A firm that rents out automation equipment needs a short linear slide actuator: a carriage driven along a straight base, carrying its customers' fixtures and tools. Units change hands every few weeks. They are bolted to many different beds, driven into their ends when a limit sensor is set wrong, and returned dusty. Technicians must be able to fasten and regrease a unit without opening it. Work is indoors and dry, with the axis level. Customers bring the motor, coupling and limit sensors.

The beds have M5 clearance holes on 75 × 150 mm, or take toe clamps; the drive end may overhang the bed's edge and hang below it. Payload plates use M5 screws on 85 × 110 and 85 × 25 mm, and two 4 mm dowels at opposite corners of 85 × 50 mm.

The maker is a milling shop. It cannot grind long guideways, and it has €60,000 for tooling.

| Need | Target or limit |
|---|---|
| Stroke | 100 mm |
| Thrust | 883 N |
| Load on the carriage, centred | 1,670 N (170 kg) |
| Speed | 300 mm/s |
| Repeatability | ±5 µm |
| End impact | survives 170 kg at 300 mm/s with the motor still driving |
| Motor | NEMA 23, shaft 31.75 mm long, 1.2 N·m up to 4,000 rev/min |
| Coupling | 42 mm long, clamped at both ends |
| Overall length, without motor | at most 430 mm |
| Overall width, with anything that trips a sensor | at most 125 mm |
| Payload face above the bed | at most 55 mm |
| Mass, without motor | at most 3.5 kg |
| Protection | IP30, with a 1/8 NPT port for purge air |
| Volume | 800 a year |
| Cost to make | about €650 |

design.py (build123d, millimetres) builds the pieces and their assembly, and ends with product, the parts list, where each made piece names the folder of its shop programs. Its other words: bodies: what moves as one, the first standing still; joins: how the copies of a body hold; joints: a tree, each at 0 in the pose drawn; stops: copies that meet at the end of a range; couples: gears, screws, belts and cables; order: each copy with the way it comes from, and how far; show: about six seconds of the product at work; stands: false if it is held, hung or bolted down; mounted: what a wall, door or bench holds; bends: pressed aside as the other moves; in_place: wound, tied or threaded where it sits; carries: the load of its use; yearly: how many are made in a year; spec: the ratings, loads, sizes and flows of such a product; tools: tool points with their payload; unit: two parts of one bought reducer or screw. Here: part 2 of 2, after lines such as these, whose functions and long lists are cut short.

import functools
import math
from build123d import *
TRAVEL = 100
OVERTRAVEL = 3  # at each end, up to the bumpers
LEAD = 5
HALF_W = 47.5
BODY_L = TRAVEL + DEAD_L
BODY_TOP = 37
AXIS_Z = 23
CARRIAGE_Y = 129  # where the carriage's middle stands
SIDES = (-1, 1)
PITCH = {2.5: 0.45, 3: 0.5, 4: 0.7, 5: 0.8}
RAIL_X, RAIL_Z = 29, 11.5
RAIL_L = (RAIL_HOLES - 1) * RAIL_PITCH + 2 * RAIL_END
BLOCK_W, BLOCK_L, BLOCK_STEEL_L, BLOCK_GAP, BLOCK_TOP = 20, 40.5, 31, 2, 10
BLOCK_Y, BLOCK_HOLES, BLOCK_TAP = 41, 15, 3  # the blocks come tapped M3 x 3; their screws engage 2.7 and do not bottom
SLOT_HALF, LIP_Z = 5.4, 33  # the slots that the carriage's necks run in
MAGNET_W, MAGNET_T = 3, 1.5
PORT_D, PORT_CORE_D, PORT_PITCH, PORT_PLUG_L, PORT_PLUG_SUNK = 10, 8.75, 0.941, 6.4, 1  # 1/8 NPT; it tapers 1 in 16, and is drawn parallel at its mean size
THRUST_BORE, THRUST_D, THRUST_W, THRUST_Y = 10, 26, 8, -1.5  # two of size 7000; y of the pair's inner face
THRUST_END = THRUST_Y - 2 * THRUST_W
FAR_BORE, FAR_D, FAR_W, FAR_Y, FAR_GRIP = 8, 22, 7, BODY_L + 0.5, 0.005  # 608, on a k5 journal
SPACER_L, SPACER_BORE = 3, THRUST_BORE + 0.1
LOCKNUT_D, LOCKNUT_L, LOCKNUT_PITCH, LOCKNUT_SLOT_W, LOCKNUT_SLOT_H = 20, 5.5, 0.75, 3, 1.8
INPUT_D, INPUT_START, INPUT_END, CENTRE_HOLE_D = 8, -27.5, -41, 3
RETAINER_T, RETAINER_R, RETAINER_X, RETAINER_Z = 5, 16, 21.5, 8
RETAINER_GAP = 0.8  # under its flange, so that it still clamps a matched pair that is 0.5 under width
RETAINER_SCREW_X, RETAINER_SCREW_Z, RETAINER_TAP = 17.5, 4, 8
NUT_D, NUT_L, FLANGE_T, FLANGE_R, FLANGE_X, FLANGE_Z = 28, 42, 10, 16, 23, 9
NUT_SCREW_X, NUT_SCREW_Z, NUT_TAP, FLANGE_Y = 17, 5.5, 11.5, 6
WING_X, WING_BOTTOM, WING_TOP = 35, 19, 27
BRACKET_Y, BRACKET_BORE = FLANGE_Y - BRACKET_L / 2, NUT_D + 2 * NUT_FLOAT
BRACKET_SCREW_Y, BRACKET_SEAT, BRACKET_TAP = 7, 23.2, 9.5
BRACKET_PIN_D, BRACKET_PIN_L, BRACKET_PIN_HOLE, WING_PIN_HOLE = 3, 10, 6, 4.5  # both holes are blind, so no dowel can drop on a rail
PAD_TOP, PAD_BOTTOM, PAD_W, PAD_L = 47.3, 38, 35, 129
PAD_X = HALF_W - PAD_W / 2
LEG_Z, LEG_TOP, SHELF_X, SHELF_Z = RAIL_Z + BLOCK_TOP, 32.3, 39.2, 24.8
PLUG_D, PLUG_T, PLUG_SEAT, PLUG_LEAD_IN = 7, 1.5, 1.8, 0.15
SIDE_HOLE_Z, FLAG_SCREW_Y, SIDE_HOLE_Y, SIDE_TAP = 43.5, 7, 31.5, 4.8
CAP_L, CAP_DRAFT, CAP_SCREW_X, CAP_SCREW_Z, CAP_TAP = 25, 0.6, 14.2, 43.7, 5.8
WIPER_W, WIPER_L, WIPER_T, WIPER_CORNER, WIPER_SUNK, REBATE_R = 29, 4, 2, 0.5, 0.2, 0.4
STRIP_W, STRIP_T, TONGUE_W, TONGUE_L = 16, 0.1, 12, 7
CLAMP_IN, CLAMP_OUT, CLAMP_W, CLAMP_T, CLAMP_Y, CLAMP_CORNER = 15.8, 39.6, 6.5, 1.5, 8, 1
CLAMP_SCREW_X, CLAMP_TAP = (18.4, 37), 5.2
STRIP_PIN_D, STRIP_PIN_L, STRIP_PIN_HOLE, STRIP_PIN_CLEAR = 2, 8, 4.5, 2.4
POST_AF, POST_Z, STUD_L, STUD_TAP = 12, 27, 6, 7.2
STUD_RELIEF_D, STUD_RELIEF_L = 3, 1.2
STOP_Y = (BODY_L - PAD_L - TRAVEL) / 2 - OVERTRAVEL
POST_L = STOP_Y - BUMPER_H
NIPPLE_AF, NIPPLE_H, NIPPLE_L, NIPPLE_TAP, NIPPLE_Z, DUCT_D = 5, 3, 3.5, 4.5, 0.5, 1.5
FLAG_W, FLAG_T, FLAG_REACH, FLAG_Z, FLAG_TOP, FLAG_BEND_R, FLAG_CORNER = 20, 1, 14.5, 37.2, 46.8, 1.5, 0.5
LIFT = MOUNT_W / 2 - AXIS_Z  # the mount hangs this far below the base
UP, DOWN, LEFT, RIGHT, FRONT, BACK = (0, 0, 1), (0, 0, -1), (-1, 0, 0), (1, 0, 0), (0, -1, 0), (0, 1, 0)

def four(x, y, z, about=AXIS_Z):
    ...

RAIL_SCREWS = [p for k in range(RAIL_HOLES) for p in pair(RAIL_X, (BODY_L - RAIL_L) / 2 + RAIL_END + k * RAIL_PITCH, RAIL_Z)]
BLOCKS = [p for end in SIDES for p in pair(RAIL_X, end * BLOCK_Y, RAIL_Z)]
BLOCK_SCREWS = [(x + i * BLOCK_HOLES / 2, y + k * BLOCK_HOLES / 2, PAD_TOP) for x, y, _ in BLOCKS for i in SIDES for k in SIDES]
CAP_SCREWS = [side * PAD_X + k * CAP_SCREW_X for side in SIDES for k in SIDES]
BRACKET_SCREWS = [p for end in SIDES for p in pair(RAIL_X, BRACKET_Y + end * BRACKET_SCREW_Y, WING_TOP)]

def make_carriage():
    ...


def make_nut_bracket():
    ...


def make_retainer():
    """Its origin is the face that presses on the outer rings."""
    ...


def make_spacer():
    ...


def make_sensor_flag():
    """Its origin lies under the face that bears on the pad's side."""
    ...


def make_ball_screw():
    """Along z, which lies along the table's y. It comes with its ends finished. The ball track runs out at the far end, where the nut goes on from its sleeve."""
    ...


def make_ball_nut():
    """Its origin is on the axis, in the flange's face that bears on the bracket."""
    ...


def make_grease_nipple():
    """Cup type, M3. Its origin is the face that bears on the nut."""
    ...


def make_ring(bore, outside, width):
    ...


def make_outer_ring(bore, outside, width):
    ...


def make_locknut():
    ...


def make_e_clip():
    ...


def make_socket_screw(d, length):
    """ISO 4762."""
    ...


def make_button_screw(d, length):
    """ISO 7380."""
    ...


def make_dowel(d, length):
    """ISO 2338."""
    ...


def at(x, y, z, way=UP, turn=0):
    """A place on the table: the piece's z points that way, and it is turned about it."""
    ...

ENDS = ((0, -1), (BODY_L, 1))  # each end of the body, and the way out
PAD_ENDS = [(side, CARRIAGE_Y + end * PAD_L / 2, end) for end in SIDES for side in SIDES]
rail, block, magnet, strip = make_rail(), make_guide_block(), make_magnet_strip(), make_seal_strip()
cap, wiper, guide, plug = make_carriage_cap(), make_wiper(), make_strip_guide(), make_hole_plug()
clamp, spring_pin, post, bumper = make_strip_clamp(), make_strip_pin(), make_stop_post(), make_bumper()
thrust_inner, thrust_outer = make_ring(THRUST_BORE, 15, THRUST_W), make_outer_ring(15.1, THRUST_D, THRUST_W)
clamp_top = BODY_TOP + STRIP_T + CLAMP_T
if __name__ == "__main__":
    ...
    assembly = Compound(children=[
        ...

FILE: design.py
        *[at(side * (RAIL_X + k * (SLOT_HALF + MAGNET_W / 2)), BODY_L / 2, BODY_TOP) * magnet for k in (1, -1) for side in SIDES],  # Magnet strip
        *[at(side * RAIL_X, 0, 0) * strip for side in SIDES],  # Seal strip
        *[at(side * RAIL_X, y + out * CLAMP_Y, BODY_TOP - STRIP_PIN_HOLE) * spring_pin for y, out in ENDS for side in SIDES],  # Strip pin
        *[at(side * RAIL_X, y + out * CLAMP_Y, BODY_TOP + STRIP_T, turn=90 - 90 * side) * clamp for y, out in ENDS for side in SIDES],  # Strip clamp
        *[at(side * x, y, clamp_top) * make_button_screw(2.5, 6) for x, y in ((CLAMP_SCREW_X[0], -CLAMP_Y), (CLAMP_SCREW_X[1], -CLAMP_Y), (CLAMP_SCREW_X[1], BODY_L + CLAMP_Y)) for side in SIDES],  # Clamp screw
        *[at(side * CLAMP_SCREW_X[0], BODY_L + CLAMP_Y, clamp_top) * make_button_screw(2.5, 10) for side in SIDES],  # Cover screw
        *[at(side * RAIL_X, y, POST_Z, (0, -out, 0)) * post for y, out in ENDS for side in SIDES],  # Stop post
        *[at(side * RAIL_X, y - out * POST_L, POST_Z, (0, -out, 0)) * bumper for y, out in ENDS for side in SIDES],  # Bumper
        at(0, 0, AXIS_Z, BACK) * make_ball_screw(),  # Ball screw-1
        *[at(0, THRUST_END + k * THRUST_W, AXIS_Z, BACK) * thrust_inner for k in range(2)],  # Thrust bearing inner
        *[at(0, THRUST_END + k * THRUST_W, AXIS_Z, BACK) * thrust_outer for k in range(2)],  # Thrust bearing outer
        at(0, THRUST_Y, AXIS_Z) * make_retainer(),  # Bearing retainer-1
        *[at(x, y, z, BACK) * make_socket_screw(3, 12) for x, y, z in four(RETAINER_SCREW_X, RETAINER_GAP + RETAINER_T, RETAINER_SCREW_Z)],  # Retainer screw
        at(0, THRUST_END, AXIS_Z, FRONT) * make_spacer(),  # Spacer-1
        at(0, THRUST_END - SPACER_L, AXIS_Z, FRONT) * make_locknut(),  # Locknut-1
        at(0, FAR_Y, AXIS_Z, BACK) * make_ring(FAR_BORE, 12.5, FAR_W),  # Far bearing inner-1
        at(0, FAR_Y, AXIS_Z, BACK) * make_outer_ring(12.6, FAR_D, FAR_W),  # Far bearing outer-1
        at(0, FAR_Y + FAR_W, AXIS_Z, BACK, 90) * make_e_clip(),  # E-clip-1
        at(0, CARRIAGE_Y, 0) * make_carriage(),  # Carriage-1
        *[at(x, CARRIAGE_Y + y, z) * block for x, y, z in BLOCKS],  # Guide block
        *[at(x, CARRIAGE_Y + y, SHELF_Z) * make_socket_screw(3, 6) for x, y, _ in BLOCK_SCREWS],  # Block screw
        *[at(x, CARRIAGE_Y + y, z - PLUG_SEAT) * plug for x, y, z in BLOCK_SCREWS],  # Hole plug
        at(0, CARRIAGE_Y + FLANGE_Y, AXIS_Z) * make_ball_nut(),  # Ball nut-1
        at(FLANGE_X, CARRIAGE_Y + FLANGE_Y + FLANGE_T / 2, AXIS_Z + NIPPLE_Z, RIGHT) * make_grease_nipple(),  # Grease nipple-1
        at(0, CARRIAGE_Y + BRACKET_Y, 0) * make_nut_bracket(),  # Nut bracket-1
        *[at(x, y, z, BACK) * make_socket_screw(4, 20) for x, y, z in four(NUT_SCREW_X, CARRIAGE_Y + FLANGE_Y + FLANGE_T, NUT_SCREW_Z)],  # Nut screw
        *[at(x, CARRIAGE_Y + y, BRACKET_SEAT, DOWN) * make_socket_screw(4, 12) for x, y, _ in BRACKET_SCREWS],  # Bracket screw
        *[at(side * RAIL_X, CARRIAGE_Y + BRACKET_Y, WING_TOP + BRACKET_PIN_HOLE, DOWN) * make_dowel(BRACKET_PIN_D, BRACKET_PIN_L) for side in SIDES],  # Bracket dowel
        *[at(side * RAIL_X, y, 0, turn=90 - 90 * end) * guide for side, y, end in PAD_ENDS],  # Strip guide
        *[at(side * PAD_X, y, 0, turn=90 - 90 * end) * cap for side, y, end in PAD_ENDS],  # Carriage cap
        *[at(side * PAD_X, y + end * (CAP_L - WIPER_SUNK - WIPER_L / 2), BODY_TOP + STRIP_T) * wiper for side, y, end in PAD_ENDS],  # Wiper
        *[at(x, CARRIAGE_Y + end * (PAD_L / 2 + CAP_L), CAP_SCREW_Z, (0, end, 0)) * make_button_screw(3, 30) for end in SIDES for x in CAP_SCREWS],  # Cap screw
        at(-HALF_W, CARRIAGE_Y, 0) * make_sensor_flag(),  # Sensor flag-1
        *[at(-HALF_W - FLAG_T, CARRIAGE_Y + end * FLAG_SCREW_Y, SIDE_HOLE_Z, LEFT) * make_button_screw(3, 5) for end in SIDES],  # Flag screw
    ])


def copies(name, last, first=1):
    return [f"{name}-{k}" for k in range(first, last + 1)]


def put(names, way, travel):
    return {"put": names, "from": way, "travel": travel}


def made(folder, material, finish, **more):
    return {"folder": folder, "material": material, "finish": finish, **more}


def end_stops(first):
    way = BACK if first == 1 else FRONT
    return [put(copies("Stop post", first + 1, first), way, 20), put(copies("Bumper", first + 1, first), way, 15)]


BALL_SCREW = "ground ball screw 16 x 5 with preloaded nut; ends and flange finished to drawing"
THRUST_BEARING = "angular contact ball bearing 7000 (10 x 26 x 8), sealed, universally matched"
GUIDE_BLOCK = "miniature linear ball guide size 9, long block with built-in lubricator, 2.4 kN"
NEAR_STOP, FAR_STOP = STOP_Y + PAD_L / 2 - CARRIAGE_Y, BODY_L - STOP_Y - PAD_L / 2 - CARRIAGE_Y
DEGREES_A_MM = 360 / LEAD
STATIONS = [NEAR_STOP + OVERTRAVEL + TRAVEL * share for share in (1, 0, 0.25, 0.5, 0.75, 1)]

# The table is sold bare: motor, coupling, sensors and their cables are the user's, so it has no drive, supply or cable.
# The screw does not lock itself: on an upright axis the user's motor needs a brake.
product = {
    "name": f"Ball screw linear table, 95 mm wide, {TRAVEL} mm stroke, NEMA 23 mount",
    "yearly": 800,
    "pieces": {
        "Body": made("body", "aluminium 6063-T6", "anodised aluminium"),
        "Cover": made("cover", "aluminium 6063-T6", "anodised aluminium"),
        "Carriage": made("carriage", "aluminium 6063-T6", "anodised aluminium"),
        "Nut bracket": made("nut_bracket", "aluminium 6061-T6", "aluminium"),
        "Drive block": made("drive_block", "aluminium 6061-T6", "#2f2e33 anodised"),
        "End plate": made("end_plate", "aluminium 6061-T6", "#2f2e33 anodised"),
        "Motor mount": made("motor_mount", "aluminium 6061-T6", "#34313a anodised"),
        "Bearing retainer": made("retainer", "steel C45", "blackened steel"),
        "Spacer": made("spacer", "steel C45", "steel"),
        "Stop post": made("stop_post", "free-cutting steel 11SMnPb30", "zinc steel", threads=[{"male": True, "d": 4, "pitch": PITCH[4], "from": [0, 0, -STUD_RELIEF_L], "to": [0, 0, -STUD_L]}]),
        "Seal strip": made("seal_strip", "stainless spring steel 301", "stainless steel", flexible=True),  # hard-rolled, so the magnets draw it
        "Strip clamp": made("strip_clamp", "spring steel", "blackened steel"),
        "Carriage cap": made("carriage_cap", "PA6-GF30", "#38373d plastic"),
        "Wiper": made("wiper", "felt", "#d8c59a felt"),
        "Strip guide": made("strip_guide", "acetal (POM)", "white plastic"),
        "Hole plug": made("hole_plug", "PP", "#d9d8dc plastic"),
        "Sensor flag": made("sensor_flag", "steel C45", "zinc steel"),
        "Rail": {"bought": f"guide rail size 9 x {RAIL_L:g}", "material": "steel", "finish": "steel", "grams": 85},
        "Guide block": {"bought": GUIDE_BLOCK, "material": "steel", "finish": "steel", "grams": 28,
                        "threads": [{"male": False, "d": 3, "pitch": PITCH[3], "from": [i * BLOCK_HOLES / 2, k * BLOCK_HOLES / 2, BLOCK_TOP], "to": [i * BLOCK_HOLES / 2, k * BLOCK_HOLES / 2, BLOCK_TOP - BLOCK_TAP]} for i in SIDES for k in SIDES]},
        "Ball screw": {"bought": BALL_SCREW, "material": "steel", "finish": "steel", "grams": 420,
                       "threads": [{"male": True, "d": THRUST_BORE, "pitch": LOCKNUT_PITCH, "from": [0, 0, THRUST_END - 1], "to": [0, 0, INPUT_START]}]},
        "Ball nut": {"bought": BALL_SCREW, "material": "steel", "finish": "steel", "grams": 155,
                     "threads": [{"male": False, "d": 3, "pitch": PITCH[3], "from": [FLANGE_X, FLANGE_T / 2, NIPPLE_Z], "to": [FLANGE_X - NIPPLE_TAP, FLANGE_T / 2, NIPPLE_Z]}]},
        "Grease nipple": {"bought": "cup-type grease nipple M3", "material": "brass", "finish": "brass", "grams": 0.6,
                          "threads": [{"male": True, "d": 3, "pitch": PITCH[3], "from": [0, 0, 0], "to": [0, 0, -NIPPLE_L]}]},
        "Thrust bearing inner": {"bought": THRUST_BEARING, "material": "steel", "finish": "steel", "grams": 6},
        "Thrust bearing outer": {"bought": THRUST_BEARING, "material": "steel", "finish": "steel", "grams": 13},
        "Far bearing inner": {"bought": "BEARING 608"},
        "Far bearing outer": {"bought": "BEARING 608"},
        "Locknut": {"bought": "self-locking slotted bearing locknut M10 x 0.75", "material": "steel", "finish": "steel", "grams": 9,
                    "threads": [{"male": False, "d": THRUST_BORE, "pitch": LOCKNUT_PITCH, "from": [0, 0, 0], "to": [0, 0, LOCKNUT_L]}]},
        "E-clip": {"bought": "DIN6799 6"},
        "Bumper": {"bought": "push-in polyurethane bumper 12 x 18, 95 Shore A", "material": "TPU", "finish": "black rubber", "grams": 2.5},
        "Magnet strip": {"bought": "flexible ferrite magnet strip 3 x 1.5, adhesive backed", "material": "ferrite", "finish": "black plastic", "grams": 5},
        "Purge plug": {"bought": "flush socket pipe plug 1/8 NPT", "material": "brass", "finish": "nickel", "grams": 3,
                       "threads": [{"male": True, "d": PORT_D, "pitch": PORT_PITCH, "from": [0, 0, 0], "to": [0, 0, -PORT_PLUG_L]}]},
        # Every screw takes medium threadlocker. Retainer screws go to 0.6 N m; cap, clamp and cover screws to 0.15 N m.
        "Mount screw": {"bought": "ISO4762 M5x20", "finish": "blackened steel"},
        "Upper end screw": {"bought": "ISO4762 M4x16", "finish": "stainless steel"},
        "Lower end screw": {"bought": "ISO4762 M5x16", "finish": "stainless steel"},
        "Rail screw": {"bought": "ISO4762 M3x8"},
        "Retainer screw": {"bought": "ISO4762 M3x12"},
        "Block screw": {"bought": "ISO4762 M3x6"},
        "Nut screw": {"bought": "ISO4762 M4x20"},
        "Bracket screw": {"bought": "ISO4762 M4x12"},
        "Clamp screw": {"bought": "ISO7380 M2.5x6", "finish": "stainless steel"},
        "Cover screw": {"bought": "ISO7380 M2.5x10", "finish": "stainless steel"},
        "Cap screw": {"bought": "ISO7380 M3x30", "finish": "stainless steel"},
        "Flag screw": {"bought": "ISO7380 M3x5", "finish": "blackened steel"},
        "Bracket dowel": {"bought": "ISO2338 3x10"},
        "End dowel": {"bought": "ISO2338 4x12"},
        "Cover dowel": {"bought": "dowel pin 2 x 10 with a tapered nose", "material": "steel", "finish": "steel", "grams": 0.2},
        "Strip pin": {"bought": "slotted spring pin 2 x 8, ISO 8752", "material": "spring steel", "finish": "blackened steel", "grams": 0.13},
    },
    "bodies": {
        "frame": ["Body-1"],
        "screw": ["Ball screw-1", *copies("Thrust bearing inner", 2), "Spacer-1", "Locknut-1", "Far bearing inner-1", "E-clip-1"],
        "carriage": ["Carriage-1", "Ball nut-1", "Grease nipple-1", "Nut bracket-1", "Sensor flag-1", *copies("Guide block", 4), *copies("Block screw", 16), *copies("Hole plug", 16),
                     *copies("Nut screw", 4), *copies("Bracket screw", 4), *copies("Bracket dowel", 2), *copies("Strip guide", 4), *copies("Carriage cap", 4),
                     *copies("Wiper", 4), *copies("Cap screw", 8), *copies("Flag screw", 2)],
    },
    "joins": [
        *[[pin, "Carriage-1", "press"] for pin in copies("Bracket dowel", 2)],
        *[[pin, "Body-1", "press"] for pin in copies("End dowel", 4)],
        *[[pin, "Cover-1", "press"] for pin in copies("Cover dowel", 2)],
        *[[pin, "Drive block-1", "press"] for pin in copies("Strip pin", 2)],
        *[[pin, "End plate-1", "press"] for pin in copies("Strip pin", 4, 3)],
        *[[plug, "Carriage-1", "press"] for plug in copies("Hole plug", 16)],
        *[[f"Bumper-{k}", f"Stop post-{k}", "press"] for k in range(1, 5)],
        *[[f"Wiper-{k}", f"Carriage cap-{k}", "glue"] for k in range(1, 5)],
        *[[magnet, "Body-1", "glue"] for magnet in copies("Magnet strip", 2)],
        *[[magnet, "Cover-1", "glue"] for magnet in copies("Magnet strip", 4, 3)],
        ["Far bearing inner-1", "Ball screw-1", "press"],
    ],
    "joints": [
        {"name": "Input", "type": "hinge", "on": "frame", "moves": "screw", "at": [0, THRUST_Y, AXIS_Z + LIFT], "axis": FRONT, "range": [NEAR_STOP * DEGREES_A_MM, FAR_STOP * DEGREES_A_MM]},
        {"name": "travel", "type": "slide", "on": "frame", "moves": "carriage", "at": [0, CARRIAGE_Y, AXIS_Z + LIFT], "axis": BACK, "range": [NEAR_STOP, FAR_STOP]},
    ],
    "couples": [{"follows": "travel", "drive": "input", "ratio": LEAD / 360, "between": ["Ball nut-1", "Ball screw-1"], "unit": True}],
    "stops": [
        {"joint": "travel", "at": NEAR_STOP, "between": ["Carriage-1", "Bumper-1"]},
        {"joint": "travel", "at": FAR_STOP, "between": ["Carriage-1", "Bumper-3"]},
    ],
    "bends": [[f"Seal strip-{1 + k % 2}", other] for k in range(4) for other in (f"Strip guide-{k + 1}", f"Carriage cap-{k + 1}", f"Wiper-{k + 1}")]
    + [[strip, "Carriage-1"] for strip in copies("Seal strip", 2)],
    "order": [
        {"put": ["Body-1"]},
        put(["Purge plug-1"], DOWN, 15),
        put(copies("End dowel", 2), FRONT, 15),
        put(copies("End dowel", 4, 3), BACK, 15),
        put(copies("Rail", 2), UP, 40),
        put(copies("Rail screw", len(RAIL_SCREWS)), UP, 40),
        put(copies("Magnet strip", 2), UP, 10),
        {"group": "screw set", "steps": [
            {"put": ["Ball screw-1", "Ball nut-1"]},
            put(["Grease nipple-1"], RIGHT, 10),
            put(["Nut bracket-1"], FRONT, 190),
            put(copies("Nut screw", 4), BACK, 30)]},  # left slack, so that the nut floats
        {"group": "slide", "steps": [
            {"put": ["Carriage-1"]},
            put(copies("Bracket dowel", 2), DOWN, 25),
            put(copies("Guide block", 4), DOWN, 20),
            put(copies("Block screw", 16), UP, 35),  # tightened with each block pushed against its locating edge
            put(["@screw set"], DOWN, 45),
            put(copies("Bracket screw", 4), DOWN, 30),
            put(copies("Strip guide", 2), FRONT, 15),
            put(copies("Strip guide", 4, 3), BACK, 15),
            put(["Sensor flag-1"], LEFT, 15),
            put(copies("Flag screw", 2), LEFT, 20)]},
        put(["@slide"], BACK, 350),  # the left rail is tightened behind the carriage as this runs along
        put(copies("Hole plug", 16), UP, 10),  # once the carriage runs freely from end to end
        {"group": "drive end", "steps": [
            {"put": ["Drive block-1"]},
            *end_stops(1),
            put(["Thrust bearing outer-1", "Thrust bearing inner-1"], BACK, 30),
            put(["Thrust bearing outer-2", "Thrust bearing inner-2"], BACK, 30),
            put(["Bearing retainer-1"], BACK, 15),
            put(copies("Retainer screw", 4), BACK, 20),
            put(copies("Strip pin", 2), UP, 15)]},
        put(["@drive end"], FRONT, 80),
        put(copies("Upper end screw", 2) + copies("Lower end screw", 2), FRONT, 40),
        put(["Spacer-1"], FRONT, 35),
        put(["Locknut-1"], FRONT, 35),
        put(["Far bearing inner-1", "Far bearing outer-1"], BACK, 20),
        put(["E-clip-1"], UP, 20),
        # With the thrust pair preloaded, the carriage at the drive end and the far bearing in an open setting plate on the
        # far dowels, the nut finds its place on the screw; its four screws are then locked from the far end.
        {"group": "far end", "steps": [{"put": ["End plate-1"]}, put(copies("Strip pin", 4, 3), UP, 15), *end_stops(3)]},
        put(["@far end"], BACK, 50),
        put(copies("Upper end screw", 4, 3) + copies("Lower end screw", 4, 3), BACK, 30),
        {"group": "roof", "steps": [{"put": ["Cover-1"]}, put(copies("Cover dowel", 2), FRONT, 15), put(copies("Magnet strip", 4, 3), UP, 10)]},
        put(["@roof"], BACK, 320),
        {"put": copies("Seal strip", 2), "in_place": "threaded"},
        put(copies("Strip clamp", 2), UP, 15),
        put(copies("Clamp screw", 4), UP, 20),
        *[{"group": f"cap {k}", "steps": [{"put": [f"Carriage cap-{k}"]}, put([f"Wiper-{k}"], DOWN, 10)]} for k in range(1, 5)],
        *[put([f"@cap {k}"], UP, 20) for k in range(1, 5)],
        put(copies("Cap screw", 4), FRONT, 30),
        put(copies("Cap screw", 8, 5), BACK, 30),
        put(copies("Strip clamp", 4, 3), UP, 15),  # after one run to the far end, in which the wipers lay each strip down and its free end finds its place
        put(copies("Clamp screw", 6, 5) + copies("Cover screw", 2), UP, 20),
        put(["Motor mount-1"], FRONT, 30),
        put(copies("Mount screw", 4), FRONT, 80),
    ],
    "show": [
        {"move": {"input": STATIONS[0] * DEGREES_A_MM}, "seconds": 1.2},
        {"move": {"input": STATIONS[1] * DEGREES_A_MM}, "seconds": 1.6},
        *[{"move": {"input": y * DEGREES_A_MM}, "seconds": 0.6} for y in STATIONS[2:]],
        {"move": {"input": 0}, "seconds": 1.2},
    ],
    "tools": [{"on": "Carriage-1", "at": [0, CARRIAGE_Y, PAD_TOP + LIFT], "payload_kg": 170}],
    "carries": [{"on": ["Carriage-1"], "newtons": 1670}],
    "stands": False,
    "mounted": ["Body-1"],
    "spec": {
        "grams": 3000,
        "ip": 30,
        "mates": [["Motor mount-1", "NEMA 23"], ["Body-1", "1/8 NPT"]],
        "loads": [{"on": "Carriage-1", "newtons": 883, "way": BACK, "at": [0, CARRIAGE_Y, PAD_TOP + LIFT]}],
        "work": [{"drive": "input", "by": "motor", "out": "travel", "travel": TRAVEL, "newtons": 883, "rated": 1000}],  # no motor is fitted; the user's must give this, 0.78 N m for thrust and 0.17 for drag
    },
}
